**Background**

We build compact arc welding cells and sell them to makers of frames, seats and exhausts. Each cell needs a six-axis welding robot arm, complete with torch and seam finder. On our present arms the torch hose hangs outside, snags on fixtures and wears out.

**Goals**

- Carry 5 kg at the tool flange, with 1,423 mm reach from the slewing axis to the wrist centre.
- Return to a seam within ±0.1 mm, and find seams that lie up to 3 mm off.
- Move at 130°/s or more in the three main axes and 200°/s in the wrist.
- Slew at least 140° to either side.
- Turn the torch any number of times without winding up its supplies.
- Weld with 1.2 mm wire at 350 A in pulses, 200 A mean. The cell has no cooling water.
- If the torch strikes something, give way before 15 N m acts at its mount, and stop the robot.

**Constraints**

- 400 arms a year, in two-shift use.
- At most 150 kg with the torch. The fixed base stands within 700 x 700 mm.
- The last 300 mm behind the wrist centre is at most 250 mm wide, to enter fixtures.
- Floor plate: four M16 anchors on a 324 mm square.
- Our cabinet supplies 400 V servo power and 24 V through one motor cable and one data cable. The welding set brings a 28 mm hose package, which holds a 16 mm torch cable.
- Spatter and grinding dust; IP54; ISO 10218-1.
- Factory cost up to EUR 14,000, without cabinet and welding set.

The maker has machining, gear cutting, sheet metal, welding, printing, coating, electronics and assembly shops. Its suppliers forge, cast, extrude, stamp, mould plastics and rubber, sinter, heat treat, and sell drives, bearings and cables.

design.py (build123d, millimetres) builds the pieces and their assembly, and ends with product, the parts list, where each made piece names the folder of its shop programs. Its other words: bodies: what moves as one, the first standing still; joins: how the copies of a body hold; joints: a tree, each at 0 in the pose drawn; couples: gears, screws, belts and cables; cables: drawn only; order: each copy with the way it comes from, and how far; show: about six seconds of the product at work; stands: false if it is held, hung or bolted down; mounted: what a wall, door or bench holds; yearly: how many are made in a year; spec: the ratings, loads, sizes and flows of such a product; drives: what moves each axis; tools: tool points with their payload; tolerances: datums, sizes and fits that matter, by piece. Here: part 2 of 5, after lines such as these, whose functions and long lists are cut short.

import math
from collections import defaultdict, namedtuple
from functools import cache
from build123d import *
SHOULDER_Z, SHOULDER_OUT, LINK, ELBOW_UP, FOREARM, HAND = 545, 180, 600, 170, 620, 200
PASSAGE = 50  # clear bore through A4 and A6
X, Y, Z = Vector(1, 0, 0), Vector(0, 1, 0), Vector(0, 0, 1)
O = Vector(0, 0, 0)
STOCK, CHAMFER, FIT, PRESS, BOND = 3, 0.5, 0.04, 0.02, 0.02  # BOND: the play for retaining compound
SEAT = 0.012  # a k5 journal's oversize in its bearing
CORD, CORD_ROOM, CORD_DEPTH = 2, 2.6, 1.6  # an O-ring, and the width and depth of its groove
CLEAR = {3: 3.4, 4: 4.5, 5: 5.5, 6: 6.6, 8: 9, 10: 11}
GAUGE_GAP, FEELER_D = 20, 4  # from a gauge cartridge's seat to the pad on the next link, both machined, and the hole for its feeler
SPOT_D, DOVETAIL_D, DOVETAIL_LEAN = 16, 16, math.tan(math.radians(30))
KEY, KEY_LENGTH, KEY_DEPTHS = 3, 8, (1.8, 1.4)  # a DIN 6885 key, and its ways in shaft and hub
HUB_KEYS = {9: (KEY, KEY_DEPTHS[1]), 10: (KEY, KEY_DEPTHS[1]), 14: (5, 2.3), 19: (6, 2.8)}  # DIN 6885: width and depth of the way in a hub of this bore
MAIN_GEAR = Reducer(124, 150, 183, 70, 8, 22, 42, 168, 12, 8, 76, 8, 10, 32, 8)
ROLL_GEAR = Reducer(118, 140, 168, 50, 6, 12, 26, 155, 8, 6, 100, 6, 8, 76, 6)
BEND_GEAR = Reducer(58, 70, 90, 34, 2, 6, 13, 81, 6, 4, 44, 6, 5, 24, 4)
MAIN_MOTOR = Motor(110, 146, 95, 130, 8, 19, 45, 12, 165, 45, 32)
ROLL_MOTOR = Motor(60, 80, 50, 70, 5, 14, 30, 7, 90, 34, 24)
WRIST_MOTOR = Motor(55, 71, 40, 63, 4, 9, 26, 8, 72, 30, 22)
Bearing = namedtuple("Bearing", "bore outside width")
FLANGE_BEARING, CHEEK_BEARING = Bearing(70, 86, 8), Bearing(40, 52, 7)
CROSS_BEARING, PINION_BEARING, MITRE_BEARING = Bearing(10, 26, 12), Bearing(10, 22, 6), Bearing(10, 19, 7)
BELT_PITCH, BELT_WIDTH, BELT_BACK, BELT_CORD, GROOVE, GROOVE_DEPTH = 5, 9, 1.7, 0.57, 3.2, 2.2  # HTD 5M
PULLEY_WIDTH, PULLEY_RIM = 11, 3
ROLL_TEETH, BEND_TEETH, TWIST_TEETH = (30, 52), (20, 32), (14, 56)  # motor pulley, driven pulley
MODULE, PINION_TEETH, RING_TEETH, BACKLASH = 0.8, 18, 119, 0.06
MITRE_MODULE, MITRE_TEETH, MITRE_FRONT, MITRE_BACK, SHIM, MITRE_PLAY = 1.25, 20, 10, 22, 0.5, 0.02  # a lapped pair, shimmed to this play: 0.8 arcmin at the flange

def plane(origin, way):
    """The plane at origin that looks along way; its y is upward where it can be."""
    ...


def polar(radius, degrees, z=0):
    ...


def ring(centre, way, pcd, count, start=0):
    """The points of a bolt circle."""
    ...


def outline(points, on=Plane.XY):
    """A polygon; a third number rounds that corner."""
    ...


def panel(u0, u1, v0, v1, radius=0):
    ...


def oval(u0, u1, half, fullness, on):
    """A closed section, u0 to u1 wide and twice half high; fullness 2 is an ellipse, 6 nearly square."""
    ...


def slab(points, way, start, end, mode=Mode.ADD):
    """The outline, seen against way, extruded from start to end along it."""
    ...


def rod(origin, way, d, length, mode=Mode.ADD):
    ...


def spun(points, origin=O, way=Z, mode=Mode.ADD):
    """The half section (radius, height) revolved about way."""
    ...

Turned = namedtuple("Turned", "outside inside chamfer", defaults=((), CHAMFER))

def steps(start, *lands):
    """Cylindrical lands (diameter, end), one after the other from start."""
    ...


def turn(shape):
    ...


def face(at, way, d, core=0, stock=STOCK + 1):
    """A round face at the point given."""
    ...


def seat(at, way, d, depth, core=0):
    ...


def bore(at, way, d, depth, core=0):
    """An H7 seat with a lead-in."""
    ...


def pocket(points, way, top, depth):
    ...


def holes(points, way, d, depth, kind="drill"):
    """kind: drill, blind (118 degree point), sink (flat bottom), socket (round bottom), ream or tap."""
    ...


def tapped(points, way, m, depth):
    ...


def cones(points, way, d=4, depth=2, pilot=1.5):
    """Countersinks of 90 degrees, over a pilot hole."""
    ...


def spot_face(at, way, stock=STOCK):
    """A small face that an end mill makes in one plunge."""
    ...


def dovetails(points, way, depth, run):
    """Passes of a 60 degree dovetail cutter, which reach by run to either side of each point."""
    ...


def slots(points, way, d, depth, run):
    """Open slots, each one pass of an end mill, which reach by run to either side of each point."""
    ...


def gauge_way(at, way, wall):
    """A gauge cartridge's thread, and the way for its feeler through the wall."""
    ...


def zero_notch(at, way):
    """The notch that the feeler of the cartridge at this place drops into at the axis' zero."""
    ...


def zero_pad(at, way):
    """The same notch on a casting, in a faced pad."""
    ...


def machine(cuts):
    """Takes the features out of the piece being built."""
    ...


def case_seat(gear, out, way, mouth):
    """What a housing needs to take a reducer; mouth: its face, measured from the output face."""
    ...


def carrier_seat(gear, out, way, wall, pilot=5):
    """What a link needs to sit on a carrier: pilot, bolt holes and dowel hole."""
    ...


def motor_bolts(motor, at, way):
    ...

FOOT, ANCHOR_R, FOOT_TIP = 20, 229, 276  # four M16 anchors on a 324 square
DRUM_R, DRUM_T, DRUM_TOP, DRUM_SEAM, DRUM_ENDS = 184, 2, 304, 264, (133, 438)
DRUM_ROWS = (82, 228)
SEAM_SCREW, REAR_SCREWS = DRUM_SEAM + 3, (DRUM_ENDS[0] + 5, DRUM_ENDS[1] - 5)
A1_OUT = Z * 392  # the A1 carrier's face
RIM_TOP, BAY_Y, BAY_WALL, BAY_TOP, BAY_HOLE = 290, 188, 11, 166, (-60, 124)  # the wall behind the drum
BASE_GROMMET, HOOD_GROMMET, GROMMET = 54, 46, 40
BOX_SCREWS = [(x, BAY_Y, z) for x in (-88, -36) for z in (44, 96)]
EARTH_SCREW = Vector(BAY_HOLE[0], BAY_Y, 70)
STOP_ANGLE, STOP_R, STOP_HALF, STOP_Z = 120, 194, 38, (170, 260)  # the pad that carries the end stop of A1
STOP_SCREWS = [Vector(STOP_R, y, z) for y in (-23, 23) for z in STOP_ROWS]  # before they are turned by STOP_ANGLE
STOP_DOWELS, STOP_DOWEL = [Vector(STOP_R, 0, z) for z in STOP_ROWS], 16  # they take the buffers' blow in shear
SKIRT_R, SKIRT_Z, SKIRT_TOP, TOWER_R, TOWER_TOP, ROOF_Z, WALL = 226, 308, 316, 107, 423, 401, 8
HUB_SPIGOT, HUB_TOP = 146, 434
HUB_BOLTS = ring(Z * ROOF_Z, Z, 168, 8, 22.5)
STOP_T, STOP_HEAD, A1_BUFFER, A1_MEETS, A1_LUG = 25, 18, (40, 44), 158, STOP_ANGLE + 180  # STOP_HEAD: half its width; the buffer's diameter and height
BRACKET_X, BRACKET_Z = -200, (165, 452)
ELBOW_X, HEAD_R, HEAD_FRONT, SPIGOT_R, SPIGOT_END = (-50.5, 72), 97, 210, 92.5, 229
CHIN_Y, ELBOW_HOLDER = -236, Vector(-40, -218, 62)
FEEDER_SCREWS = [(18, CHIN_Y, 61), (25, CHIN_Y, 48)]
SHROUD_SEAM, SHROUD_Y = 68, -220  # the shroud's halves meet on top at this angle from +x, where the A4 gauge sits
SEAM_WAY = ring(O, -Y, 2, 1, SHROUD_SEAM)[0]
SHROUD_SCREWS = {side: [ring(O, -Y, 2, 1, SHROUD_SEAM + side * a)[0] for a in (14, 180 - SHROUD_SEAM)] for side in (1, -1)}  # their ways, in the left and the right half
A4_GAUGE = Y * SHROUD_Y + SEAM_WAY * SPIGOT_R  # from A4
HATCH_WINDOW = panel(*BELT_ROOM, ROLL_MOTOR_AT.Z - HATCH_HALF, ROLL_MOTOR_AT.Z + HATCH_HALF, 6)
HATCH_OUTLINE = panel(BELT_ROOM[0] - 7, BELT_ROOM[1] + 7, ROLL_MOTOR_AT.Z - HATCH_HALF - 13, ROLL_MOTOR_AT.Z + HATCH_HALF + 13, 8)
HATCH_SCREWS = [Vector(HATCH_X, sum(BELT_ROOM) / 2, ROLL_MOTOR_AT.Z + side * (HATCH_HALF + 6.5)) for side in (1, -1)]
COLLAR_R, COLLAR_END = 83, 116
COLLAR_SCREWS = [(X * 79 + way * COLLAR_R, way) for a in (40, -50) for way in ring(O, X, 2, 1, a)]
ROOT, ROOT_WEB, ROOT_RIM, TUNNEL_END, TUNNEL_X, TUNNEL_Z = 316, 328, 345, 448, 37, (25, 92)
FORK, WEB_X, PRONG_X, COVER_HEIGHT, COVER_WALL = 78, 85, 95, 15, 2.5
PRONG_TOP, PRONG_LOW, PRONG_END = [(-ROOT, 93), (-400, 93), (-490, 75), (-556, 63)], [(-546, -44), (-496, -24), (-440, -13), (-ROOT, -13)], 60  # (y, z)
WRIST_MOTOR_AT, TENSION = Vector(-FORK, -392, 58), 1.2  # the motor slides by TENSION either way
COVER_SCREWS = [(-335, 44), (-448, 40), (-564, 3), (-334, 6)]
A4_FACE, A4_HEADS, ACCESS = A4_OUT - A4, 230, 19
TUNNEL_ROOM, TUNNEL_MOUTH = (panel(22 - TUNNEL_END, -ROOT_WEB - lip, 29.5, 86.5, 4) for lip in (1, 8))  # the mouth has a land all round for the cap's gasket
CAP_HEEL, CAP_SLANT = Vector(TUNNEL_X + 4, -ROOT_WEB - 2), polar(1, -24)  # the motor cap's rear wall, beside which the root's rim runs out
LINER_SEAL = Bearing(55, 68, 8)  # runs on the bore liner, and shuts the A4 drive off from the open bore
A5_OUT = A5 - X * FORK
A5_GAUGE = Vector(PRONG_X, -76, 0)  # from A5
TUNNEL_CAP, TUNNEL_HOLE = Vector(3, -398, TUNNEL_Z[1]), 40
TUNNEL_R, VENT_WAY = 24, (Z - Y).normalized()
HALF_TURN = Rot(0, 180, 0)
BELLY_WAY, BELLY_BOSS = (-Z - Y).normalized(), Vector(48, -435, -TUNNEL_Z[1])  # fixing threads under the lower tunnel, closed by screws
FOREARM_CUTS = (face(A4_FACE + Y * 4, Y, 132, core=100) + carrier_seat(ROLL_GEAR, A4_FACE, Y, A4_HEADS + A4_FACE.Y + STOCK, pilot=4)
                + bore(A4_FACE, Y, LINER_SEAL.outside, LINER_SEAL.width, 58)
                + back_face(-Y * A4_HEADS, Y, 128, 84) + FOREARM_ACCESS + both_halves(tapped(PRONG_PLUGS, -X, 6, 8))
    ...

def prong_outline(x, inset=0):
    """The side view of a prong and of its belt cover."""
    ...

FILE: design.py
@cache
def forearm_casting():
    with BuildPart() as half:
        extrude(prong_outline(-FORK - 1), PRONG_X + STOCK - FORK - 1, dir=-X)
        extrude(prong_outline(-WEB_X - 2, 6), 20, dir=-X, mode=Mode.SUBTRACT)
        for y, z in COVER_SCREWS:
            rod((-WEB_X, y, z), -X, 12, PRONG_X + STOCK - WEB_X)
        spun([(0, -2), (36, -2), (30, 0), (28, STOCK), (0, STOCK)], A5_OUT, X)  # its cone leads the wrist into the fork
        slab([(-ROOT - 2, TUNNEL_Z[0]), (-ROOT - 2, TUNNEL_Z[1], 4), (-TUNNEL_END, TUNNEL_Z[1], TUNNEL_R), (-TUNNEL_END, TUNNEL_Z[0], 4)], X, -FORK - 3, TUNNEL_X)
        slab(panel(TUNNEL_X - 6, TUNNEL_X, -TUNNEL_Z[0] - 4, TUNNEL_Z[0] + 4), -Y, ROOT + 2, TUNNEL_END)  # it ties the two tunnels together, and bears the motor cap
    with BuildPart() as arm:
        spun([(30, 209), (63, 209), (63, A4_HEADS + STOCK, 2), (38, A4_HEADS + STOCK, 2), (38, ROOT, 2), (HEAD_R - 3, ROOT, 2), (HEAD_R - 3, ROOT_RIM, 3),
              (HEAD_R - 13, ROOT_RIM, 2), (HEAD_R - 13, ROOT_WEB, 4), (30, ROOT_WEB, 4)], O, -Y)
        runout = [CAP_HEEL + (-4, 2), CAP_HEEL + (2, 2), CAP_HEEL + (2, 2) + CAP_SLANT * 46, CAP_HEEL + (-4, -18)]
        for place in (Location(), HALF_TURN):
            extrude(place * outline([(p.X, p.Y) for p in runout]), HEAD_R, dir=(place * Pos(Z)).position, mode=Mode.SUBTRACT)
        for place in (Location(), HALF_TURN):
            add(place * half.part)
            for section, end in ((TUNNEL_ROOM, TUNNEL_X - 5), (TUNNEL_MOUTH, TUNNEL_X)):
                extrude(place * outline(section, plane(X * (STOCK - FORK), X)), end + FORK - STOCK, dir=(place * Pos(X)).position, mode=Mode.SUBTRACT)
            rod((place * Pos(TUNNEL_CAP)).position, (place * Pos(-Z)).position, TUNNEL_HOLE, WALL, Mode.SUBTRACT)
        slab(panel(A5_GAUGE.Y - FOREARM - 10, -FOREARM - PRONG_END + 4, -13, 13, 4), X, PRONG_X - 14, PRONG_X)
        spun([(0, -2), (5, -2), (7, 12), (0, 12)], A4_GAUGE - SEAM_WAY * GAUGE_GAP, -SEAM_WAY)
        rod(BELLY_BOSS, Z, 20, 16)
    return arm.part


def make_forearm():
    with BuildPart() as arm:
        add(forearm_casting())
        machine(FOREARM_CUTS)
    return arm.part


# ---------------------------------------------------------------- wrist: A5 at the origin, the flange toward -y
CHEEK_X, CHEEK_R, CHEEK_RING, THROAT_END, THROAT_LIP, NOSE_Y = 77, 55, 52, 118, 9, 150
SHAFT_X = MODULE * (PINION_TEETH + RING_TEETH) / 2
YOKE = [(0, -76, 76, CHEEK_R, 9), (22, -76, 76, 51, 8), (50, -75, 75.5, 39, 5), (80, -71, 73, 37, 3.8), (110, -66, 71, 47, 2.6), (134, -63, 70, 55, 2.1),
        (NOSE_Y + STOCK, -62, 70, 57, 2)]  # (reach, x0, x1, half height, fullness)
NOSE = [(NOSE_Y - STOCK, -61.5, 71, 57, 2), (157, -62, 64, 57, 2), (166, -58, 55, 55, 2), (174, -51, 50, 50, 2), (181, -43, 43, 43, 2)]
THROAT = [(0, -34, -47, 36.5, THROAT_END), (35, -33, -59, 36.5, 120), (62, -68, -76, 39, 134)]  # (height, near wall at the cheek and at the floor, far wall, floor)
GEAR_ROOM, GEAR_ROOM_Y, PINION_SEATS = 100, 133, (MITRE_BACK + SHIM, 127)  # the A6 gears
SEAL = Bearing(75, 83, 4)
FLANGE_SEAT_Y, CLAMP_T, NIP = 160, 3, 0.2  # the flange's bearing stands proud by NIP, for its clamp ring
# The nose has two screws from the throat, which lean to clear the cheek, and two from the front, beside the pinion: (place on the joint, way to the head, grip)
NOSE_SCREWS = [(Vector(x, -NOSE_Y, z), way, grip) for x, way, grip in ((-52.5, polar(1, 82), 23), (53, -Y, 5)) for z in (19, -19)]
NOSE_PIN_ANGLE, NOSE_BITE, SUNK_HEAD = 35, 7, 9
NOSE_PINS = ring(-Y * NOSE_Y, -Y, 108, 2, NOSE_PIN_ANGLE)  # one round, one diamond
CLAMP_SCREWS = ring(-Y * FLANGE_SEAT_Y, -Y, 93, 6)
NOSE_BOSS, A6_WAY = ring(-Y * 184, -Y, 100, 1, 225)[0], ring(O, -Y, 2, 1, 315)[0]
A6_GAUGE = A6_WAY * (SEAL.bore / 2 + GAUGE_GAP) - Y * 178
NOSE_HOLE, NOSE_HOLE_WAY = Vector(-43, -173, 30), Vector(-3, -3, 2).normalized()
KEEPER_SCREWS = [Vector(SHAFT_X - 10.6, -GEAR_ROOM_Y, z) for z in (-9.4, 9.4)]  # their washers hold the pinion's bearing on its shoulder
KEY_HOLE, MITRE_FLOOR = Vector(SHAFT_X, CHEEK_R, 0), 40.5  # a hex key reaches the pinion's end screw through the cheek
PINION_BORE = holes([(SHAFT_X, -32, 0)], -Y, MITRE_BEARING.outside, 12, "ream")
SETTING_PIN = (44, 255)  # radius and angle of the scissor gear's setting pin; a set screw closes its way
SETTING_PLUG = plane(O, -Y).from_local_coords(polar(*SETTING_PIN, THROAT_END + 4))
SETTING_WAY = tapped([SETTING_PLUG], Y, 4, 4.5) + holes([SETTING_PLUG], Y, 2.5, GEAR_ROOM_Y - THROAT_END)


def nose_screw_holes(side):
    """The holes of the piece on this side of the joint: a well, a countersink and a clear hole for the heads that it takes, and threads for the others."""
    cuts = []
    for p, way, grip in NOSE_SCREWS:
        well = 3 * grip + 4
        cuts += (holes([p + way * (grip + well)], way, SUNK_HEAD, well) + cones([p + way * grip], way, SUNK_HEAD, grip + 1, CLEAR[4]) if way.dot(side) > 0
                 else tapped([p + way * 0.5], way, 4, NOSE_BITE + 1.7))
    return cuts


WRIST_CUTS = (face(-X * CHEEK_X, -X, 2 * CHEEK_R + 2, core=80) + case_seat(BEND_GEAR, -X * FORK, X, FORK - CHEEK_X)
              + face(X * CHEEK_X, X, 2 * CHEEK_R + 2, core=36) + bore(X * CHEEK_X, X, CHEEK_BEARING.outside + BOND, CHEEK_BEARING.width, 36)
              + seat(X * (CHEEK_X - CHEEK_BEARING.width), X, 48, CHEEK_X - CHEEK_BEARING.width - MITRE_FLOOR)
              + face((4, -NOSE_Y, 0), -Y, 140, core=80) + seat(-Y * NOSE_Y, -Y, GEAR_ROOM, NOSE_Y - GEAR_ROOM_Y, 68)
              + bore(-Y * GEAR_ROOM_Y, -Y, SEAL.outside, SEAL.width, 68) + seat(-Y * (GEAR_ROOM_Y - SEAL.width), -Y, 78, 5, 52)
              + seat((SHAFT_X, -NOSE_Y, 0), -Y, PINION_BEARING.outside + 2, NOSE_Y - GEAR_ROOM_Y)
              + bore((SHAFT_X, -GEAR_ROOM_Y, 0), -Y, PINION_BEARING.outside, PINION_BEARING.width)
              + holes([(SHAFT_X, -PINION_SEATS[1], 0)], -Y, MITRE_BEARING.outside + 1, PINION_SEATS[1] - 32) + PINION_BORE
              + tapped(KEEPER_SCREWS, -Y, 4, 9) + tapped([KEY_HOLE], Y, 6, 11) + holes([KEY_HOLE - Y * 11], Y, 4, 22) + zero_pad(A5_GAUGE, X)
              + holes([SETTING_PLUG + Y * 4], Y, 10, 4, "sink") + SETTING_WAY
              + nose_screw_holes(Y) + holes(NOSE_PINS, -Y, 3, 6, "ream"))
NOSE_CUTS = (face((4, -NOSE_Y, 0), Y, 140, core=80) + seat(-Y * NOSE_Y, Y, GEAR_ROOM, FLANGE_SEAT_Y + NIP - NOSE_Y, 70)
             + bore(-Y * (FLANGE_SEAT_Y + NIP), Y, FLANGE_BEARING.outside, FLANGE_BEARING.width - NIP, 70)
             + bore(-Y * (FLANGE_SEAT_Y + FLANGE_BEARING.width), Y, SEAL.outside, SEAL.width + 2, 70) + seat(-Y * 174, Y, 77, 12, 70)
             + nose_screw_holes(-Y) + holes(NOSE_PINS, Y, 3, 6, "ream") + tapped([p - Y * NIP for p in CLAMP_SCREWS], Y, 3, 6)
             + holes([(SHAFT_X, -NOSE_Y, 0)], Y, 18, 3, "sink") + spot_face(A6_GAUGE, A6_WAY) + gauge_way(A6_GAUGE, A6_WAY, 20) + holes([NOSE_HOLE], NOSE_HOLE_WAY, 3, 4, "blind"))


@cache
def wrist_body_casting():
    with BuildPart() as body:
        # the yoke runs level through A5, and its ends are turned on round it to make the cheeks
        loft([oval(*row, plane(-Y * reach, -Y)) for reach, *row in [(-YOKE[1][0], *YOKE[1][1:]), *YOKE]])
        loft([outline([(cheek, 40), (near, -floor, 36), (far, -floor, 36), (far, 40)], Plane.XY.offset(side * z))
              for side, rows in ((-1, THROAT[:0:-1]), (1, THROAT)) for z, cheek, near, far, floor in rows], mode=Mode.SUBTRACT)
        fillet([e for e in body.edges(Select.LAST) if min(abs((e @ t).Z) for t in (0, 0.5, 1)) > 15 and (e @ 0.5).Y < YOKE[1][0] - 1], THROAT_LIP)
        split(bisect_by=plane(O, -Y))
        revolve([end.split(Plane.XY) for end in body.faces().filter_by(Plane.XZ).group_by(Axis.Y)[-1]], Axis(O, -X), 180)
        for side in (X, -X):
            rod(side * (CHEEK_X + STOCK), -side, 2 * CHEEK_RING, 15)
        spun([(0, -2), (5, -2), (7, 4), (0, 4)], A5_GAUGE - X * GAUGE_GAP, -X)
        spun([(0, 44), (31, 44, 3), (32, 68), (43, 68), (43, 90), (0, 90)], O, -X, Mode.SUBTRACT)
        spun([(0, 47), (20, 47, 4), (21, 90), (0, 90)], O, X, Mode.SUBTRACT)
        spun([(0, 90), (32, 90), (27, 116, 20), (27, 127), (36, 127), (36, 136), (47, 136), (47, 160), (0, 160)], O, -Y, Mode.SUBTRACT)
    return body.part


def make_wrist_body():
    with BuildPart() as body:
        add(wrist_body_casting())
        machine(WRIST_CUTS)
    return body.part


@cache
def wrist_nose_casting():
    with BuildPart() as nose:
        loft([oval(*row[1:], plane(-Y * row[0], -Y)) for row in NOSE])
        spun([(0, 0), (10, 0, 5), (13, -30, 3), (0, -30)], NOSE_BOSS, -Y)
        spun([(0, -2), (7.5, -2), (9, 18), (0, 18)], A6_GAUGE, -A6_WAY)
        spun([(0, 140), (47, 140), (47, FLANGE_SEAT_Y - STOCK), (36, FLANGE_SEAT_Y - STOCK), (36, 190), (0, 190)], O, -Y, Mode.SUBTRACT)
    return nose.part


def make_wrist_nose():
    with BuildPart() as nose:
        add(wrist_nose_casting())
        machine(NOSE_CUTS)
    return nose.part


# ---------------------------------------------------------------- moulded covers
CAP_Z, CAP_X, CAP_ROLL, CAP_EDGE = (18, TUNNEL_Z[1]), 80, 34, 5
CAP_CROWN = (85, 73)  # its height beside the prong, and where it rolls over
CAP_LAND = [(-TUNNEL_END, CAP_Z[0] - 1, CAP_EDGE), (CAP_HEEL.Y + 1, CAP_Z[0] - 1, 3), (CAP_HEEL.Y + 1, CAP_Z[1], 3), (-TUNNEL_END, CAP_Z[1], TUNNEL_R)]
CAP_SCREW = Vector(CAP_X, WRIST_MOTOR_AT.Y, WRIST_MOTOR_AT.Z)
CAP_BOSS = CAP_X + FORK - WRIST_MOTOR.stator - WRIST_MOTOR.brake - WRIST_MOTOR.cap
SHROUD_WALL, SHROUD_END = 3, ROOT - 1.5


def cover_form(inset=0):
    """The belt cover's outside, or with inset its hollow."""
    with BuildPart() as form:
        extrude(prong_outline(-PRONG_X, 1.5 + inset), COVER_HEIGHT - inset, dir=-X)
        fillet(form.faces().sort_by(Axis.X)[0].edges(), 12 - inset)
    return form.part


def cover_core():
    """The cover's hollow, round its screw bosses, with their holes."""
    with BuildPart() as core:
        add(cover_form(COVER_WALL))
        for y, z in COVER_SCREWS:
            spun([(0, 0), (4, 0), (4.3, COVER_HEIGHT), (0, COVER_HEIGHT)], (-PRONG_X, y, z), -X, Mode.SUBTRACT)
            spun([(0, 0), (2.45, 0), (2.2, COVER_HEIGHT), (0, COVER_HEIGHT)], (-PRONG_X, y, z), -X)
    return core.part


def make_belt_cover():
    with BuildPart() as cover:
        add(cover_form())
        add(cover_core(), mode=Mode.SUBTRACT)
    return cover.part


def cap_dome(inset=0):
    """The motor cap's outside, or with inset its hollow; its walls lean in by 1 for the mould."""
    inward, low, high = CAP_SLANT.cross(Z), CAP_Z[0] + inset, CAP_Z[1] - inset
    with BuildPart() as dome:
        slab([(CAP_HEEL.X, low), (CAP_CROWN[0] - inset, low + 1), (CAP_CROWN[1] - inset, high - 1, CAP_ROLL - inset), (CAP_HEEL.X, high)], -Y, ROOT, TUNNEL_END + 2)
        split(bisect_by=plane((CAP_HEEL.X, inset - TUNNEL_END, 0), polar(1, 92)))
        fillet([e for e in dome.faces().sort_by(Axis.Y)[0].edges() if e.center().X > CAP_HEEL.X + 0.1 and e.center().Z > low + 2], TUNNEL_R - inset)
        split(bisect_by=plane(CAP_HEEL + inward * inset, inward))
        fillet([e for e in ShapeList([dome.faces().sort_by(Axis.Y)[-1], dome.faces().sort_by(Axis.Z)[0]]).edges() if e.center().X > CAP_HEEL.X + 0.1], CAP_EDGE - inset)
    return dome.part


def cap_form():
    with BuildPart() as form:
        add(cap_dome())
        spun([(0, 0), (4.2, 0), (5.5, 3), (0, 3)], CAP_SCREW, -X)
    return form.part


def cap_core():
    with BuildPart() as core:
        add(cap_dome(COVER_WALL))
        spun([(0, 0), (4.6, 0), (4, CAP_BOSS), (0, CAP_BOSS)], CAP_SCREW, -X, Mode.SUBTRACT)
        fillet([e for e in core.edges(Select.LAST) if (e.center() - CAP_SCREW).length < 8], COVER_WALL / 2)
        spun([(0, 0), (2.15, 0), (2.5, CAP_BOSS), (0, CAP_BOSS)], CAP_SCREW, -X)
    return core.part


def make_motor_cap():
    with BuildPart() as cap:
        add(cap_form())
        add(cap_core(), mode=Mode.SUBTRACT)
    return cap.part


SHROUD_AT, SHROUD_SWING = Rot(0, 90 - SHROUD_SEAM, 0), 40  # the halves are drawn with their seam upright
SHROUD_CUTS = {side: [c for way in ways for w in [way.rotate(Axis.Y, SHROUD_SEAM - 90)] for c in holes([Y * SHROUD_Y + w * (SPIGOT_R + SHROUD_WALL + 1)], w, CLEAR[4], 5)]
               for side, ways in SHROUD_SCREWS.items()}
LEAD_WAY, LEAD_Y, LEAD_HOLE = -SEAM_WAY, -270, 24  # where the wrist's leads go in
LEAD_INLET = LEAD_WAY * (SPIGOT_R + SHROUD_WALL) + Y * LEAD_Y
SHROUD_R, SHROUD_LIP = (SPIGOT_R + 0.9, SPIGOT_R - 1), 80  # inside, at its mouth and at its lip
EAR_T, EAR_SCREWS = 4, [Vector(0, -298, z) for z in (-100, 100)]


def shroud_form(side):
    """The filled outside of the left (1) or right (-1) half of the sleeve over the coil that the wrist's leads make round A4."""
    with BuildPart() as form:
        spun([(0, HEAD_FRONT), (SHROUD_R[0], HEAD_FRONT), (SHROUD_R[0] + SHROUD_WALL, HEAD_FRONT + 0.2), (SHROUD_R[1] + SHROUD_WALL, SHROUD_END - 3, 3),
              (SHROUD_LIP, SHROUD_END), (0, SHROUD_END)], O, -Y)
        split(bisect_by=plane(O, -X * side))
        for p in EAR_SCREWS:
            extrude(outline(panel(-7, 7, -7, 7, 2), plane(p, -X * side)), EAR_T, taper=2)
    return form.part


def shroud_core(side):
    with BuildPart() as core:
        spun([(0, HEAD_FRONT), (SHROUD_R[0], HEAD_FRONT), (SHROUD_R[1], SHROUD_END - SHROUD_WALL - 2.4, 1), (SHROUD_LIP, SHROUD_END - SHROUD_WALL),
              (SHROUD_LIP, SHROUD_END), (0, SHROUD_END)], O, -Y)
        rod((0, SHROUD_Y, 0), Z, 15, HEAD_R + 1)
        rod((0, LEAD_Y, 0), -Z, LEAD_HOLE, HEAD_R + 1)
        split(bisect_by=plane(O, -X * side))
        for p in EAR_SCREWS:
            spun([(0, 0), (2.3, 0), (2.2, EAR_T), (0, EAR_T)], p, -X * side)
    return core.part


def shroud_half(side, cuts=()):
    with BuildPart() as shroud:
        add(shroud_form(side))
        add(shroud_core(side), mode=Mode.SUBTRACT)
        machine(cuts)
    return shroud.part


def make_shroud_left():
    return shroud_half(1, SHROUD_CUTS[1])


def make_shroud_right():
    with BuildPart() as shroud:
        add(make_shroud_left())
        mirror(about=Plane.YZ, mode=Mode.REPLACE)
    return shroud.part


COLLAR_CUTS = [c for p, way in COLLAR_SCREWS for c in holes([p + way * (SHROUD_WALL + 1)], way, CLEAR[4], 5)]
COLLAR_INSIDE = [(COLLAR_R + 0.8, ELBOW_X[1]), (COLLAR_R + 0.5, ELBOW_X[1] + 16), (75, COLLAR_END)]
COLLAR_SECTION = ([(r + SHROUD_WALL, x) for r, x in COLLAR_INSIDE] + COLLAR_INSIDE[-1:], COLLAR_INSIDE)


def motor_collar_moulding():
    with BuildPart() as collar:
        spun(COLLAR_SECTION[0] + COLLAR_SECTION[1][-2::-1], O, X)
    return collar.part


def make_motor_collar():
    with BuildPart() as collar:
        add(motor_collar_moulding())
        machine(COLLAR_CUTS)
    return collar.part


# ---------------------------------------------------------------- sheet metal, gaskets and the connector box
STRIP_T = 5
STRIP_ANGLES, STRIP_Z = (DRUM_SEAM - 6, DRUM_SEAM + 7), (100, 296)
GUIDE_SCREW = (306, 175)
DRUM_HALVES = {"left": ((DRUM_ENDS[0], DRUM_SEAM - 0.1), [(REAR_SCREWS[0], z) for z in DRUM_ROWS]),
               "right": ((DRUM_SEAM + 0.1, DRUM_ENDS[1]), [(a, z) for a in (SEAM_SCREW, REAR_SCREWS[1]) for z in DRUM_ROWS] + [GUIDE_SCREW])}
STRIP_CUTS = tapped([polar(DRUM_R + 0.2, SEAM_SCREW, DRUM_ROWS[1])], polar(1, SEAM_SCREW), 5, STRIP_T + 0.4)
BOX_X, BOX_Z, BOX_RIM, BOX_WALL, LID_T, GASKET_T, GASKET_ROOM = (-160, -20), (26, 160), 300, 6, 3, 2, 1.6  # a gasket is squeezed to GASKET_ROOM
BOX_BACK, BOX_ROOM = BOX_RIM + GASKET_ROOM + LID_T, (BOX_X[0] + BOX_WALL, BOX_X[1] - WALL, BOX_Z[0] + BOX_WALL, BOX_Z[1] - BOX_WALL)
BOX_OUTLINE, BOX_MOUTH = panel(*BOX_X, *BOX_Z, 3), panel(*BOX_ROOM, 16)
LID_SCREWS = [Vector(x, BOX_RIM, z) for x in (BOX_X[0] + 6, BOX_X[1] - 6) for z in (BOX_Z[0] + 6, BOX_Z[1] - 6)]
OUTER_EARTH = Vector(BOX_X[0], 250, 35)
# The motor cable's bulkhead housing, size 16 B, and the data cable's M16 socket
MOTOR_INLET, DATA_INLET, DATA_D = Vector(BOX_X[1], 270, sum(BOX_Z) / 2), Vector(BOX_X[1], 214, 84), 16
INLET_SCREWS = [MOTOR_INLET + (0, y, z) for y in (-16, 16) for z in (-51.5, 51.5)]
BOARD_SIZE, BOARD_HOLES, BOARD_T, STANDOFF = (116, 100), [(u, v) for u in (-52, 52) for v in (-44, 44)], 1.6, 10
BOARD_INLET, BOARD_PLUGS = (20, -38), [(u, v) for v in (38, 26) for u in (-30, -6, 18)]
BOARD_AT = plane((sum(BOX_X) / 2, BOX_BACK - STANDOFF, sum(BOX_Z) / 2), -Y)

STOP_SIDE = [(STOP_HALF, STOP_Z[0], 5), (STOP_HALF, STOP_Z[1], 5), (STOP_HEAD, STOP_Z[1], 3), (STOP_HEAD, DRUM_TOP, 2)]
STOP_OUTLINE = STOP_SIDE + [(-y, z, r) for y, z, r in STOP_SIDE[::-1]]
A1_BUFFERS = [(Vector(STOP_R + STOP_T / 2, side * STOP_HEAD, DRUM_TOP - A1_BUFFER[0] / 2), Y * side) for side in (1, -1)]
STOP_CUTS = (holes([p + X * STOP_T for p in STOP_SCREWS], X, CLEAR[10], STOP_T + 1) + holes([p + X * STOP_T for p in STOP_DOWELS], X, STOP_DOWEL - PRESS, STOP_T + 1, "ream")
             + tapped([A1_BUFFERS[0][0]], Y, 10, 2 * STOP_HEAD))
HOSE_T, HOSE_Y, HOSE_RISE, HOSE_Z, HOSE_ROUND = 3, (-16, 24), 26, (150, 467), 15
CLAMP_D = (82, 99.5)  # holds the flange's bearing in the nose
CLAMP_CUTS = holes([p + Y * CLAMP_T for p in CLAMP_SCREWS], Y, CLEAR[3], CLAMP_T + 1)
FEEDER_T, FEEDER_BOLTS = 8, [Vector(47, CHIN_Y, 8), Vector(53, CHIN_Y, -3)]
FEEDER_OUTLINE = [(2, 70, 3), (24, 70, 3), (70, -11, 4), (46, -11, 4)]
FEEDER_CUTS = holes([Vector(p) - Y * FEEDER_T for p in FEEDER_SCREWS + FEEDER_BOLTS], -Y, CLEAR[5], FEEDER_T + 1)


def rolled(radius, thickness, angles, heights, screws=()):
    with BuildPart() as sheet:
        revolve(outline(panel(radius, radius + thickness, *heights), Plane(O, x_dir=polar(1, angles[0]), z_dir=polar(1, angles[0] - 90))), Axis.Z, angles[1] - angles[0])
        for a, z in screws:
            rod(polar(radius - 1, a, z), polar(1, a), CLEAR[5], thickness + 2, Mode.SUBTRACT)
    return sheet.part


def make_drum_left():
    return rolled(DRUM_R, DRUM_T, DRUM_HALVES["left"][0], (FOOT, DRUM_TOP), DRUM_HALVES["left"][1])


def make_drum_right():
    return rolled(DRUM_R, DRUM_T, DRUM_HALVES["right"][0], (FOOT, DRUM_TOP), DRUM_HALVES["right"][1])


def make_seam_strip():
    with BuildPart() as strip:
        add(rolled(DRUM_R - STRIP_T, STRIP_T, STRIP_ANGLES, STRIP_Z))
        machine(STRIP_CUTS)
    return strip.part


BOX_MIDDLE = Vector(sum(BOX_X) / 2, 0, sum(BOX_Z) / 2)
BOX_CUTS = (face(BOX_MIDDLE + Y * BAY_Y, -Y, 198) + seat((BAY_HOLE[0], BAY_Y, BAY_HOLE[1]), -Y, BASE_GROMMET, BOX_WALL + 1)
            + holes([*BOX_SCREWS, EARTH_SCREW], -Y, CLEAR[6], BOX_WALL + 1)
            + face(BOX_MIDDLE + Y * BOX_RIM, Y, 198, core=110) + tapped(LID_SCREWS, Y, 4, 10)
            + face((BOX_X[1], (BAY_Y + BOX_RIM) / 2, BOX_MIDDLE.Z), X, 180) + tapped(INLET_SCREWS, X, 4, 12) + holes([DATA_INLET], X, DATA_D + 0.5, WALL + 1)
            + pocket(panel(MOTOR_INLET.Y - 17.5, MOTOR_INLET.Y + 17.5, MOTOR_INLET.Z - 43, MOTOR_INLET.Z + 43, 4.5), X, BOX_X[1], WALL + 1)
            + tapped([OUTER_EARTH], -X, 4, 9))


@cache
def connector_box_casting():
    with BuildPart() as box:
        slab(panel(BOX_X[0], BOX_X[1] + STOCK, *BOX_Z, 3), -Y, -BOX_RIM - STOCK, STOCK - BAY_Y)
        slab(BOX_MOUTH, -Y, -BOX_RIM - STOCK, -BAY_Y - BOX_WALL, Mode.SUBTRACT)
    return box.part


def make_connector_box():
    with BuildPart() as box:
        add(connector_box_casting())
        machine(BOX_CUTS)
    return box.part


STANDOFFS = [BOARD_AT.from_local_coords((u, v, -STANDOFF)) for u, v in BOARD_HOLES]
STANDOFF_HOLE = 4.2
LID_HOLES, HATCH_HOLES = [(p.X, p.Z, CLEAR[4]) for p in LID_SCREWS], [(p.Y, p.Z, CLEAR[4]) for p in HATCH_SCREWS]
# Flat pieces: outline, holes (x, y, diameter), window, thickness.
FLATS = {"box_lid": (BOX_OUTLINE, LID_HOLES + [(p.X, p.Z, STANDOFF_HOLE) for p in STANDOFFS], (), LID_T), "box_gasket": (BOX_OUTLINE, LID_HOLES, BOX_MOUTH, GASKET_T),
         "belt_hatch": (HATCH_OUTLINE, HATCH_HOLES, (), LID_T), "hatch_gasket": (HATCH_OUTLINE, HATCH_HOLES, HATCH_WINDOW, GASKET_T),
         "cap_gasket": (CAP_LAND, (), TUNNEL_MOUTH, 6)}  # the cap squeezes it to 4, which takes up the cast face


def pierced(points, round_holes=(), window=()):
    with BuildSketch() as blank:
        add(outline(points))
        for x, y, d in round_holes:
            with Locations((x, y)):
                Circle(d / 2, mode=Mode.SUBTRACT)
        if window:
            add(outline(window), mode=Mode.SUBTRACT)
    return blank.sketch


def flat_piece(name):
    with BuildPart() as sheet:
        extrude(pierced(*FLATS[name][:3]), FLATS[name][3], dir=Z)
    return sheet.part


def make_box_lid():
    return flat_piece("box_lid")


def make_box_gasket():
    return flat_piece("box_gasket")


def make_belt_hatch():
    return flat_piece("belt_hatch")


def make_hatch_gasket():
    return flat_piece("hatch_gasket")


def make_cap_gasket():
    return flat_piece("cap_gasket")


def make_stop_plate():
    with BuildPart() as plate:
        slab(STOP_OUTLINE, X, STOP_R, STOP_R + STOP_T)
        machine(STOP_CUTS)
    return plate.part


def make_hose_bracket():
    x, (y0, y1) = BRACKET_X, HOSE_Y
    with BuildPart() as bracket:
        slab([(x, y0), (x, y1, 2 * HOSE_T), (x - HOSE_RISE, y1), (x - HOSE_RISE, y1 - HOSE_T), (x - HOSE_T, y1 - HOSE_T, HOSE_T), (x - HOSE_T, y0)], Z, *HOSE_Z)
        fillet(bracket.edges().filter_by(Axis.X).group_by(Axis.Y)[0], HOSE_ROUND)
        for z in BRACKET_Z:
            rod((x, 0, z), -X, CLEAR[10], HOSE_T, Mode.SUBTRACT)
    return bracket.part


def make_feeder_bracket():
    with BuildPart() as bracket:
        slab(FEEDER_OUTLINE, -Y, -CHIN_Y, FEEDER_T - CHIN_Y)
        machine(FEEDER_CUTS)
    return bracket.part


def make_clamp_ring():
    with BuildPart() as clamp:
        rod(-Y * FLANGE_SEAT_Y, Y, CLAMP_D[1], CLAMP_T)
        rod(-Y * FLANGE_SEAT_Y, Y, CLAMP_D[0], CLAMP_T, Mode.SUBTRACT)
        machine(CLAMP_CUTS)
    return clamp.part


# ---------------------------------------------------------------- turned pieces of the joints
HUB_FLOOR, HUB_WASHER_T = 410, 1.6
HUB_PLATE = Turned(steps(A1_OUT.Z - 5, (190, ROOF_Z), (HUB_SPIGOT - 2 * FIT, HUB_TOP)),
                   steps(A1_OUT.Z - 5, (MAIN_GEAR.carrier, A1_OUT.Z), (40, HUB_FLOOR), (MAIN_MOTOR.spigot, HUB_TOP - CORD_DEPTH), (MAIN_MOTOR.spigot + 2 * CORD_ROOM, HUB_TOP)))
A1_FILL_WAY = (X + Z).normalized()  # A1 is filled from above, beside its motor, through the motor's well
A1_FILL = (Vector(64, 0, HUB_TOP) - A1_FILL_WAY * 6, A1_FILL_WAY)
HUB_PLATE_CUTS = (carrier_seat(MAIN_GEAR, A1_OUT, -Z, HUB_FLOOR - A1_OUT.Z, pilot=0) + holes([(p.X, p.Y, A1_OUT.Z - 5) for p in HUB_BOLTS], -Z, CLEAR[8], ROOF_Z - A1_OUT.Z + 6)
                  + tapped(motor_bolts(MAIN_MOTOR, Z * HUB_TOP, Z), Z, 8, 16) + spot_face(*A1_FILL, 15) + tapped(A1_FILL[:1], A1_FILL_WAY, 12, 13) + holes(A1_FILL[:1], A1_FILL_WAY, 8, 22))
LINER = Turned([*steps(-4, (80, 0), (56 - 2 * FIT, 12), (LINER_SEAL.bore, 182)), (LINER_SEAL.bore - 3, 186)], steps(-4, (PASSAGE, 186)))  # its cone leads the seal's lip on
LINER_CUTS = holes(ring(-Z * 4, -Z, 68, 3, 270), -Z, CLEAR[4], 5)
GUIDE = Turned([(7.4, 0), (30, 3), (30, 16)], steps(0, (5, 12), (4.2, 16)), 2)  # keeps the harness loop off the drum
GAUGE = Turned(steps(-8, (8, -2.5), (6.2, 0), (14, 7)), steps(-8, (FEELER_D, 7)), 0.3)
TRUNNION_END = WEB_X + 4
CROSS_SEAT = (SHAFT_X + PINION_SEATS[0], SHAFT_X + PINION_SEATS[0] + CROSS_BEARING.width)  # the bevel gear's thrust goes through the bearing to the trunnion's lip
TRUNNION = Turned(steps(CHEEK_X - CHEEK_BEARING.width, (CHEEK_BEARING.bore - BOND, WEB_X), (62, TRUNNION_END), (36, TRUNNION_END + 2)),
                  steps(CHEEK_X - CHEEK_BEARING.width, (CROSS_BEARING.outside + BOND, CROSS_SEAT[1]), (23, TRUNNION_END + 2)), 0.3)
TRUNNION_CUTS = holes(ring(Z * TRUNNION_END, Z, 52, 6), Z, CLEAR[4], 5)
BELT_X = 93  # where the teeth of the wrist's pulleys begin
PILOT = Turned(steps(FORK - WEB_X - 2, (30, FORK - WEB_X), (BEND_GEAR.bore - BOND, 4.5)), steps(FORK - WEB_X - 2, (16, 4.5)))  # centres the A5 carrier on the fork
SHAFT_D, COLLAR_D, DRAW = 10, 12, 0.3  # a shaft ends DRAW short of its hub, so that its end screw clamps hubs and bearings
MITRE_KEY, PULLEY_KEY, PULLEY_SINK = (MITRE_FRONT + MITRE_BACK) / 2, BELT_X + 1.5, 4  # the middles of the keys
CROSS_END = BELT_X + PULLEY_WIDTH - PULLEY_SINK


def keyseat(z):
    return pocket(panel(-KEY / 2, KEY / 2, z - KEY_LENGTH / 2, z + KEY_LENGTH / 2, 1.4), X, SHAFT_D / 2, KEY_DEPTHS[0])


def keyway(start, end, shaft=SHAFT_D):
    width, depth = HUB_KEYS[shaft]
    slab(panel(0, shaft / 2 + depth, -width / 2, width / 2), Z, start, end, Mode.SUBTRACT)


CROSS_SHAFT = Turned(steps(SHAFT_X + MITRE_FRONT - 2, (COLLAR_D, SHAFT_X + MITRE_FRONT), (SHAFT_D - BOND, CROSS_END - DRAW)), chamfer=0.3)
CROSS_SHAFT_CUTS = keyseat(SHAFT_X + MITRE_KEY) + keyseat(PULLEY_KEY) + tapped([Z * (CROSS_END - DRAW)], Z, 4, 10)
RING_Z, SCISSOR_Z, CIRCLIP = (137, 147), (147, 151), (72, 2.65)  # the groove of a DIN 471 ring 75: diameter, width
PINION_Z = (RING_Z[0] - 0.5, SCISSOR_Z[1] + 0.5)
PINION_SHAFT = Turned(steps(MITRE_FRONT + DRAW, (SHAFT_D - BOND, GEAR_ROOM_Y), (COLLAR_D, PINION_Z[0]), (MODULE * (PINION_TEETH + 2), PINION_Z[1])), chamfer=0.3)
PINION_SHAFT_CUTS = keyseat(MITRE_KEY) + tapped([Z * (MITRE_FRONT + DRAW)], -Z, 4, 10)
SPACER = (13, 10.4, PINION_SEATS[0] + MITRE_BEARING.width, PINION_SEATS[1])  # outside, bore, from, to
FLANGE_ROOT, RING_BACK, RING_PCD, TOOL_PCD = 156, 125, 60, 63
RING_GEAR = Turned(steps(RING_BACK, (SEAL.bore, RING_Z[0]), (MODULE * (RING_TEETH + 2), RING_Z[1]), (SEAL.bore - FIT, SCISSOR_Z[1]),
                         (CIRCLIP[0], SCISSOR_Z[1] + CIRCLIP[1]), (SEAL.bore - FIT, FLANGE_SEAT_Y)),
                   steps(RING_BACK, (PASSAGE, FLANGE_ROOT - 0.2), (FLANGE_BEARING.bore + FIT, FLANGE_SEAT_Y)), 0.3)
# Four springs turn the scissor gear against the ring gear with 3.5 N m, so that the two grip the pinion's teeth without play.
# Each lies half in either gear. The scissor gear is laid over the free springs, pocket on pocket, and wound on by one tooth; a dowel keeps it from unwinding.
# A 2 mm setting pin through both gears holds their teeth in line until they mesh, and is drawn out backward through the wrist body.
SCISSOR_GEAR = Turned(steps(SCISSOR_Z[0], (MODULE * (RING_TEETH + 2), SCISSOR_Z[1])), steps(SCISSOR_Z[0], (SEAL.bore, SCISSOR_Z[1])), 0.3)
SCISSOR_R, GEAR_SPRING, SPRING_POCKET = 42, (4, 10), (5, 12.4)  # the springs' circle, their diameter and fitted length, and their pockets
PIN_ANGLE = 45  # the circlip's wide back lies over the dowel, and keeps it in
SCISSOR_PIN, SETTING_HOLE = polar(SCISSOR_R, PIN_ANGLE, SCISSOR_Z[0]), polar(*SETTING_PIN, SCISSOR_Z[0])


def spring_pockets(way):
    """Each pocket takes its spring at its free length; the two gears face each other, so that they have the spare room at opposite ends."""
    width, length = SPRING_POCKET
    corners = [Vector(SCISSOR_R - width / 2, -GEAR_SPRING[1] / 2), Vector(SCISSOR_R + width / 2, length - GEAR_SPRING[1] / 2)]
    spans = [[sorted(round(p.rotate(Axis.Z, a).dot(axis), 3) for p in corners) for axis in (X, Y)] for a in range(0, 360, 90)]
    return [c for u, v in spans for c in pocket(panel(*u, *v, 1), way, way.Z * SCISSOR_Z[0], GEAR_SPRING[0] / 2 + 0.1)]


RING_GEAR_CUTS = (holes(ring(Z * RING_BACK, -Z, RING_PCD, 6), -Z, 7.6, 5, "sink") + holes(ring(Z * (RING_BACK + 5), -Z, RING_PCD, 6), -Z, CLEAR[4], 27)
                  + spring_pockets(Z) + holes([SCISSOR_PIN], Z, 3, 6, "ream") + holes([polar(*SETTING_PIN, RING_Z[0])], -Z, 2, 10.6, "ream"))
SCISSOR_GEAR_CUTS = spring_pockets(-Z) + holes([SCISSOR_PIN], -Z, 3.5, 5) + holes([SETTING_HOLE], -Z, 2, 5, "ream")
FLANGE = Turned(steps(FLANGE_ROOT, (FLANGE_BEARING.bore + SEAT, FLANGE_SEAT_Y + FLANGE_BEARING.width), (SEAL.bore, HAND)), steps(FLANGE_ROOT, (PASSAGE, HAND)))
# The tool face: 50 H7 bore, six M4 and a 4 H7 pin hole on a 63 circle.
FLANGE_CUTS = (tapped(ring(Z * FLANGE_ROOT, -Z, RING_PCD, 6), -Z, 4, 11) + tapped(ring(Z * HAND, Z, TOOL_PCD, 6), Z, 4, 9)
               + holes(ring(Z * HAND, Z, TOOL_PCD, 1, 90), Z, 4, 6, "ream") + zero_notch(*map(plane(O, -Y).to_local_coords, (A6_GAUGE, A6_WAY))))
WAVE_STUB, WAVE_PCD, WAVE_END, WAVE_PILOT = 12, 66, 53, 3  # the A4 pulley is centred on the last WAVE_PILOT of its reducer's hollow shaft
Pulley = namedtuple("Pulley", "teeth shape cuts")


def pulley_d(teeth):
    return round(teeth * BELT_PITCH / math.pi - 2 * BELT_CORD, 2)


def motor_pulley(teeth, bore_d, m):
    """Teeth from z = 0, the rim beyond them. A key drives it; the set screw in the groove opposite only keeps it on the shaft."""
    d, end = pulley_d(teeth), PULLEY_WIDTH + PULLEY_RIM
    return Pulley(teeth, Turned(steps(0, (d, PULLEY_WIDTH), (round(d + 3), end)), steps(0, (bore_d, end)), 0.3),
                  tapped([(-d / 2, 0, PULLEY_WIDTH / 2)], -X, m, (d - bore_d) / 2 + 1))


def driven_pulley(teeth, hub, bore_d, cuts, recess=0):
    """Teeth from z = 0, the rim before them; hub: its diameter and length; recess: the diameter of a pilot in the hub."""
    d, start = pulley_d(teeth), -hub[1]
    lands = [(hub[0], -PULLEY_RIM / 2), (round(d + 4), 0), (d, PULLEY_WIDTH)]
    bores = ([(recess, -PULLEY_RIM)] if recess else []) + [(bore_d, PULLEY_WIDTH)]
    return Pulley(teeth, Turned(steps(start, *lands), steps(start, *bores), 0.3), cuts)


PULLEYS = {"a4_motor_pulley": motor_pulley(ROLL_TEETH[0], ROLL_MOTOR.shaft, 4),
           "a5_motor_pulley": motor_pulley(BEND_TEETH[0], WRIST_MOTOR.shaft, 4),
           "a6_motor_pulley": motor_pulley(TWIST_TEETH[0], WRIST_MOTOR.shaft, 3),
           "a4_pulley": driven_pulley(ROLL_TEETH[1], (84, PULLEY_RIM + WAVE_PILOT), 58, holes(ring(Z * PULLEY_WIDTH, Z, WAVE_PCD, 4), Z, CLEAR[3], 15), ROLL_GEAR.bore),
           "a5_pulley": driven_pulley(BEND_TEETH[1], (WAVE_STUB - PRESS, 30), CLEAR[4],
                                      holes([Z * PULLEY_WIDTH], Z, 8, 5, "sink") + pocket(panel(-12, 12, -36, -17, 3), X, WAVE_STUB / 2, 1.02)),
           "a6_pulley": driven_pulley(TWIST_TEETH[1], (16, BELT_X - CROSS_SEAT[1]), SHAFT_D, holes([Z * PULLEY_WIDTH], Z, 17, PULLEY_SINK, "sink"))}


def lathe_piece(shape, cuts=()):
    with BuildPart() as piece:
        turn(shape)
        machine(cuts)
    return piece.part


def pulley(name):
    teeth, shape, cuts = PULLEYS[name]
    (_, start), *_, (bore_d, end) = shape.inside
    with BuildPart() as wheel:
        turn(shape)
        with BuildSketch():
            with PolarLocations(pulley_d(teeth) / 2, teeth):
                SlotOverall(2 * GROOVE_DEPTH, GROOVE)
        extrude(amount=PULLEY_WIDTH, mode=Mode.SUBTRACT)
        if bore_d in HUB_KEYS:
            keyway(start, end, bore_d)
        machine(cuts)
    return wheel.part


def make_a4_motor_pulley():
    return pulley("a4_motor_pulley")


def make_a5_motor_pulley():
    return pulley("a5_motor_pulley")


def make_a6_motor_pulley():
    return pulley("a6_motor_pulley")


def make_a4_pulley():
    return pulley("a4_pulley")


def make_a5_pulley():
    return pulley("a5_pulley")


def make_a6_pulley():
    return pulley("a6_pulley")


def make_hub_plate():
    return lathe_piece(HUB_PLATE, HUB_PLATE_CUTS)


def make_bore_liner():
    return lathe_piece(LINER, LINER_CUTS)


def make_cable_guide():
    return lathe_piece(GUIDE)


def make_gauge_cartridge():
    return lathe_piece(GAUGE)


def make_trunnion():
    return lathe_piece(TRUNNION, TRUNNION_CUTS)


def make_pilot_sleeve():
    return lathe_piece(PILOT)


def make_cross_shaft():
    return lathe_piece(CROSS_SHAFT, CROSS_SHAFT_CUTS)


def make_spacer_tube():
    with BuildPart() as tube:
        spun(panel(SPACER[1] / 2, SPACER[0] / 2, *SPACER[2:]))
    return tube.part


def make_hollow_flange():
    return lathe_piece(FLANGE, FLANGE_CUTS)


def flank(module, count, backlash):
    """An involute flank from root to tip, as (radius, degrees from the tooth's middle)."""
    pitch = module * count / 2
    base, root, tip = pitch * math.cos(math.radians(20)), pitch - 1.25 * module, pitch + 1.05 * module
    involute = lambda r: math.tan(a := math.acos(min(base / r, 1))) - a
    start = max(base, root + 0.2 * module)
    return [(r, math.degrees((math.pi * module / 2 - backlash) / (2 * pitch) + involute(pitch) - involute(r))) for r in (root, start, (start + tip) / 2, tip)]


def toothed(side, count, on):
    """A wheel's outline: one tooth, and a pattern of it."""
    up, down = [polar(r, -t) for r, t in side], [polar(r, t) for r, t in side[::-1]]
    tooth = [Edge.make_line(*up[:2]), Edge.make_three_point_arc(*up[1:]), Edge.make_line(up[-1], down[0]), Edge.make_three_point_arc(*down[:3]),
             Edge.make_line(*down[2:]), Edge.make_line(down[-1], up[0].rotate(Axis.Z, 360 / count))]
    with BuildSketch(on) as wheel:
        make_face([edge.rotate(Axis.Z, 360 * k / count) for k in range(count) for edge in tooth])
    return wheel.sketch


def spur_gear(shape, cuts, count, span):
    wheel = toothed(flank(MODULE, count, BACKLASH), count, Plane.XY)
    with BuildPart() as gear:
        turn(shape)
        with BuildSketch(Plane.XY.offset(span[0])):
            Circle(MODULE * count)
            add(wheel, mode=Mode.SUBTRACT)
        extrude(amount=span[1] - span[0], mode=Mode.SUBTRACT)
        machine(cuts)
    return gear.part


def make_pinion_shaft():
    return spur_gear(PINION_SHAFT, PINION_SHAFT_CUTS, PINION_TEETH, PINION_Z)


def make_ring_gear():
    return spur_gear(RING_GEAR, RING_GEAR_CUTS, RING_TEETH, RING_Z)


def make_scissor_gear():
    return spur_gear(SCISSOR_GEAR, SCISSOR_GEAR_CUTS, RING_TEETH, SCISSOR_Z)


# ---------------------------------------------------------------- collision mount and torch: z runs out from the flange's face
MOUNT_END, STEM_D, SPRING_Z, BODY_Z, SHELL_END, STEM_END = 38, 20, (5, 22), (62, 88), 203, 211.5
# The spring presses the seat's six balls into cones in the hardened front plate with 480 N. The seat tips over two of them, 19 from the axis,
# at 9.1 N m and 830 MPa, and the cones lead it back to the same place and angle
MOUNT_D, MOUNT_BORE, MOUNT_FLOOR, MOUNT_LIP, MOUNT_RIM, BALL_D, BALL_PCD = 72, 54, 2, 33, 35, 4, 44
BALLS, SEAT_TOP = ring(Z * (MOUNT_LIP + 2 - BALL_D / math.sqrt(2)), Z, BALL_PCD, 6), MOUNT_LIP - 0.3
# Three screws of the mount's own keep it shut off the robot. They bite by 5 while the spring is still free, and draw it down
MOUNT_SCREWS = ring(Z * MOUNT_END, Z, TOOL_PCD - 1, 3, 30)
MOUNT = Turned(steps(-4, (PASSAGE - FIT, 0), (MOUNT_D, MOUNT_RIM)), steps(-4, (42, MOUNT_FLOOR), (MOUNT_BORE, MOUNT_RIM)))
MOUNT_CUTS = (holes(ring(O, -Z, TOOL_PCD, 6), -Z, CLEAR[4], MOUNT_RIM + 1) + holes(ring(O, Z, TOOL_PCD, 1, 90), -Z, 4, 6, "ream")
              + tapped([p + Z * (MOUNT_RIM - MOUNT_END) for p in MOUNT_SCREWS], Z, 3, 18))
MOUNT_PLATE = Turned(steps(MOUNT_LIP, (MOUNT_BORE - FIT, MOUNT_RIM), (MOUNT_D, MOUNT_END)), steps(MOUNT_LIP, (36, MOUNT_END)), 0.3)
MOUNT_PLATE_CUTS = (holes(ring(Z * MOUNT_END, Z, TOOL_PCD, 6), Z, CLEAR[4], 4) + cones(MOUNT_SCREWS, Z, 6.8, 5, CLEAR[3])
                    + cones(ring(Z * MOUNT_LIP, Z, BALL_PCD, 6), -Z))
SPRING_PLATE = Turned(steps(-4, (41.8, MOUNT_FLOOR), (MOUNT_BORE - 0.4, SPRING_Z[0]), (41, 9)), steps(-4, (23, 9)))
SWITCHES = ring(Z * 9, Z, 32.5, 3, 90)
LEAD_AT = Vector(0, -15, 0)  # the seam sensor's lead passes the mount here
SPRING_PLATE_CUTS = tapped(SWITCHES, Z, 5, 15) + holes([LEAD_AT + Z * SWITCHES[0].Z], Z, 5, 14)
STUB_D, STUB_END, STEM_START, SEAT_END, STEM_FLATS, WIRE_WAY = 12, 7, 30, 36, 16, 7  # a nut draws the stem's flats into the seat's pocket
MOUNT_SEAT = Turned(steps(SPRING_Z[1], (51, SEAT_TOP), (30, SEAT_END)), steps(SPRING_Z[1], (STUB_D + 0.1, SEAT_END)))
MOUNT_SEAT_CUTS = (pocket(panel(-10.5, 10.5, -STEM_FLATS / 2, STEM_FLATS / 2, 3.2), Z, SEAT_END, SEAT_END - STEM_START) + holes([LEAD_AT + Z * SPRING_Z[1]], -Z, 5, 15)
                   + holes(ring(Z * SEAT_TOP, Z, BALL_PCD, 6), Z, BALL_D + FIT, SEAT_TOP - BALLS[0].Z + BALL_D / 2, "socket"))  # bedded in epoxy, at 19 MPa
NECK_D, NECK_WALL, NECK_START, NECK_CORNER, NECK_R, NECK_ANGLE, NECK_END, JACKET_D = 12, 2.5, 213.5, 270, 40, 45, 61, 14
# The ferrule's spigot goes into the stem on an O-ring, and its slot over the stem's pin, which sets the neck's angle; the pin's press fit keeps its hole gas tight
PLUG_D, PLUG_START, INDEX_Z, GAS_GROOVE, FERRULE_Z = 13, 194, 198, (10.5, 205, 207.2), (218, 222)
STEM = Turned(steps(STUB_END, (STUB_D, STEM_START), (STEM_D, STEM_END)), steps(STUB_END, (WIRE_WAY, PLUG_START - 0.5), (PLUG_D, STEM_END)))
STEM_CUTS = ([c for way in (Y, -Y) for c in pocket(panel(-12, 12, STEM_START - 6, SEAT_END + 1, 4.5), way, STEM_D / 2, (STEM_D - STEM_FLATS + 3 * FIT) / 2)]
             + holes([(0, STEM_D / 2, INDEX_Z)], Y, 3 - PRESS, 5, "ream"))
INDEX_PIN = Vector(0, STEM_D / 2 - 2.7, INDEX_Z)  # its middle
BUSH_D = 30  # the shell's spigot keeps the body off the live stem
TORCH_BODY = Turned(steps(BODY_Z[0] - 8, (50.6, BODY_Z[0]), (58, BODY_Z[1])), steps(BODY_Z[0] - 8, (BUSH_D, BODY_Z[1])), 1)
BODY_SCREWS, SHELL_SCREWS = [Vector(BUSH_D / 2, 0, z) for z in (69, 81)], [Vector(STEM_D / 2, 0, z) for z in (110, 140)]
TORCH_BODY_CUTS = tapped([p + X * 14 for p in BODY_SCREWS], X, 6, 15)
TORCH_SHELL = Turned([*steps(BODY_Z[0] - 8, (BUSH_D - 0.1, BODY_Z[1])), (54, BODY_Z[1]), (52, 161), (42, 164), (34, SHELL_END - 2), (30, SHELL_END)],
                     steps(BODY_Z[0] - 8, (STEM_D + 0.2, SHELL_END)))
RAIL_Y, RAIL_Z, RAIL_SCREWS, SENSOR_SCREWS = (-35, -20), (BODY_Z[1], 164), [(-12, 95), (12, 156)], (112, 136)
TORCH_SHELL_CUTS = pocket(panel(-32, 32, 76, 184, 10.5), -Y, 27, 27 + RAIL_Y[1]) + tapped([(x, RAIL_Y[1], z) for x, z in RAIL_SCREWS], -Y, 4, 11.5)
TORCH_SHELL_CUTS += tapped([p + X * 17 for p in SHELL_SCREWS], X, 6, 18)
NUT_START = SHELL_END + 0.5
NUT_END, NUT_D, NUT_FLATS = FERRULE_Z[0] + 3, 24, 22
NECK_NUT = Turned(steps(NUT_START, (NUT_D, NUT_END)), steps(NUT_START, (STEM_D, 212), (18.5, FERRULE_Z[0]), (JACKET_D + 0.6, NUT_END)))
NECK_NUT_CUTS = [c for way in (X, -X) for c in pocket(panel(-12, 12, 213, NUT_END + 6, 4.5), way, NUT_D / 2, (NUT_D - NUT_FLATS) / 2)]
FERRULE = Turned(steps(PLUG_START, (PLUG_D - FIT, GAS_GROOVE[1]), GAS_GROOVE[::2], (PLUG_D - FIT, STEM_END), (18, FERRULE_Z[0]), (JACKET_D, FERRULE_Z[1])),
                 steps(PLUG_START, (WIRE_WAY, NECK_START), (NECK_D + 0.1, FERRULE_Z[1])), 0.2)
FERRULE_CUTS = pocket(panel(-1.505, 1.505, PLUG_START - 3, INDEX_Z + 3, 1.4), Y, PLUG_D / 2, 2)
NECK_SETBACK = NECK_R * math.tan(math.radians(NECK_ANGLE / 2))
NOZZLE_AT = Pos(0, 0, NECK_CORNER) * Rot(NECK_ANGLE, 0, 0) * Pos(0, 0, NECK_END)
INSULATOR_Z, INSULATOR_D, HOLDER_D, RELIEF_END, HOLDER_END, TIP_TAP, NOZZLE_END = (1.5, 14), (12, 15), 10.4, 3.5, 25, 8, 46  # the nozzle's inside
TIP_HOLDER = Turned(steps(-8, (WIRE_WAY - 0.1, 0), (14, INSULATOR_Z[0]), (HOLDER_D, RELIEF_END), (INSULATOR_D[0], INSULATOR_Z[1]), (HOLDER_D, HOLDER_END)),
                    steps(-8, (5, HOLDER_END - TIP_TAP), (6, HOLDER_END)), 0.2)
TIP_HOLDER_CUTS = holes([(HOLDER_D / 2, 0, 15.6)], X, 2, 11)  # the gas ports
NOZZLE_D, NOZZLE_START = 17, 4.5
SKIRT_START = -4  # the insulator covers the tip holder's collar, and laps the neck's sleeve
INSULATOR = Turned(steps(SKIRT_START, (NOZZLE_D, NOZZLE_START), (INSULATOR_D[1] + 2 * FIT, INSULATOR_Z[1])),
                   steps(SKIRT_START, (JACKET_D + 0.2, INSULATOR_Z[0]), (INSULATOR_D[0], INSULATOR_Z[1])), 0.2)
NOZZLE = Turned([*steps(NOZZLE_START, (NOZZLE_D, 20)), (14, NOZZLE_END)], [*steps(NOZZLE_START, (INSULATOR_D[1], 20)), *steps(43, (12, NOZZLE_END))], 0.2)
SENSOR_HALF, SENSOR_Y, SENSOR_Z, WINDOW_T = 15, (-95, RAIL_Y[0]), (104, 146), 4
RAIL_OUTLINE, SENSOR_OUTLINE = panel(-17.5, 17.5, *RAIL_Y), panel(-SENSOR_HALF, SENSOR_HALF, *SENSOR_Y)
WINDOW_OUTLINE = panel(-SENSOR_HALF, SENSOR_HALF, *SENSOR_Y, 2)
RIBS, HOOD_GRIP = [-89 + 6 * k for k in range(9)], 33
# The laser draws a line across the seam, ahead of the arc, and the camera is aimed at that line, with the arc outside its field; the cabinet works out the seam's place.
# Both are bonded in their bores, and the ribbed housing cools them: diameter and length, and their fronts with the way that they look
LASER, LASER_AT, CAMERA, CAMERA_AT = (9, 26), (Vector(0, -61, 141), Z.rotate(Axis.X, 14)), (12, 36), (Vector(0, -82, 142), Z.rotate(Axis.X, 8))
HOOD_BOLTS = [Vector(x, -66, SENSOR_Z[0]) for x in (-7.5, 7.5)]
# The window is a throw-away slide that keeps the spatter off the lenses. It runs in a dovetail up to the rail, where a ball plunger holds it
TONGUE, TONGUE_HALF, SLIDE_HALF, SLIDE_PLAY = 2, 9.7, 11, 0.1  # the dovetail's height, half its width at the root, and half the width of its groove's floor

SLIDE_RUN, SLIDE_CATCH = Y * (SENSOR_Y[1] - SENSOR_Y[0] + DOVETAIL_D + 4) / 2, Vector(6, -41, SENSOR_Z[1] - TONGUE - SLIDE_PLAY)
WINDOW_Z = (SENSOR_Z[1] - TONGUE, SENSOR_Z[1] + WINDOW_T)


def slide_passes(x, z):
    return [(side * x, sum(SENSOR_Y) / 2, z) for side in (1, -1)]


WINDOW_CUTS = dovetails(slide_passes(TONGUE_HALF + DOVETAIL_D / 2, WINDOW_Z[0]), -Z, TONGUE, SLIDE_RUN) + cones([SLIDE_CATCH + Z * SLIDE_PLAY], -Z, 2.4, 1.2, 1)
SENSOR_CUTS = ([c for (d, _), (p, way) in ((LASER, LASER_AT), (CAMERA, CAMERA_AT)) for c in holes([p + way * 5], way, d + 0.1, 45)] + tapped(HOOD_BOLTS, -Z, 4, 9)
               + dovetails(slide_passes(SLIDE_HALF - DOVETAIL_D / 2, SENSOR_Z[1]), Z, TONGUE + SLIDE_PLAY, SLIDE_RUN) + tapped([SLIDE_CATCH], Z, 4, 11)
               + tapped([(0, RAIL_Y[0], z) for z in SENSOR_SCREWS], Y, 4, 8)
               + [c for side in (1, -1) for c in slots([(side * SENSOR_HALF, y, sum(SENSOR_Z) / 2) for y in RIBS], X * side, 3, 2, Z * ((SENSOR_Z[1] - SENSOR_Z[0]) / 2 + 3))])
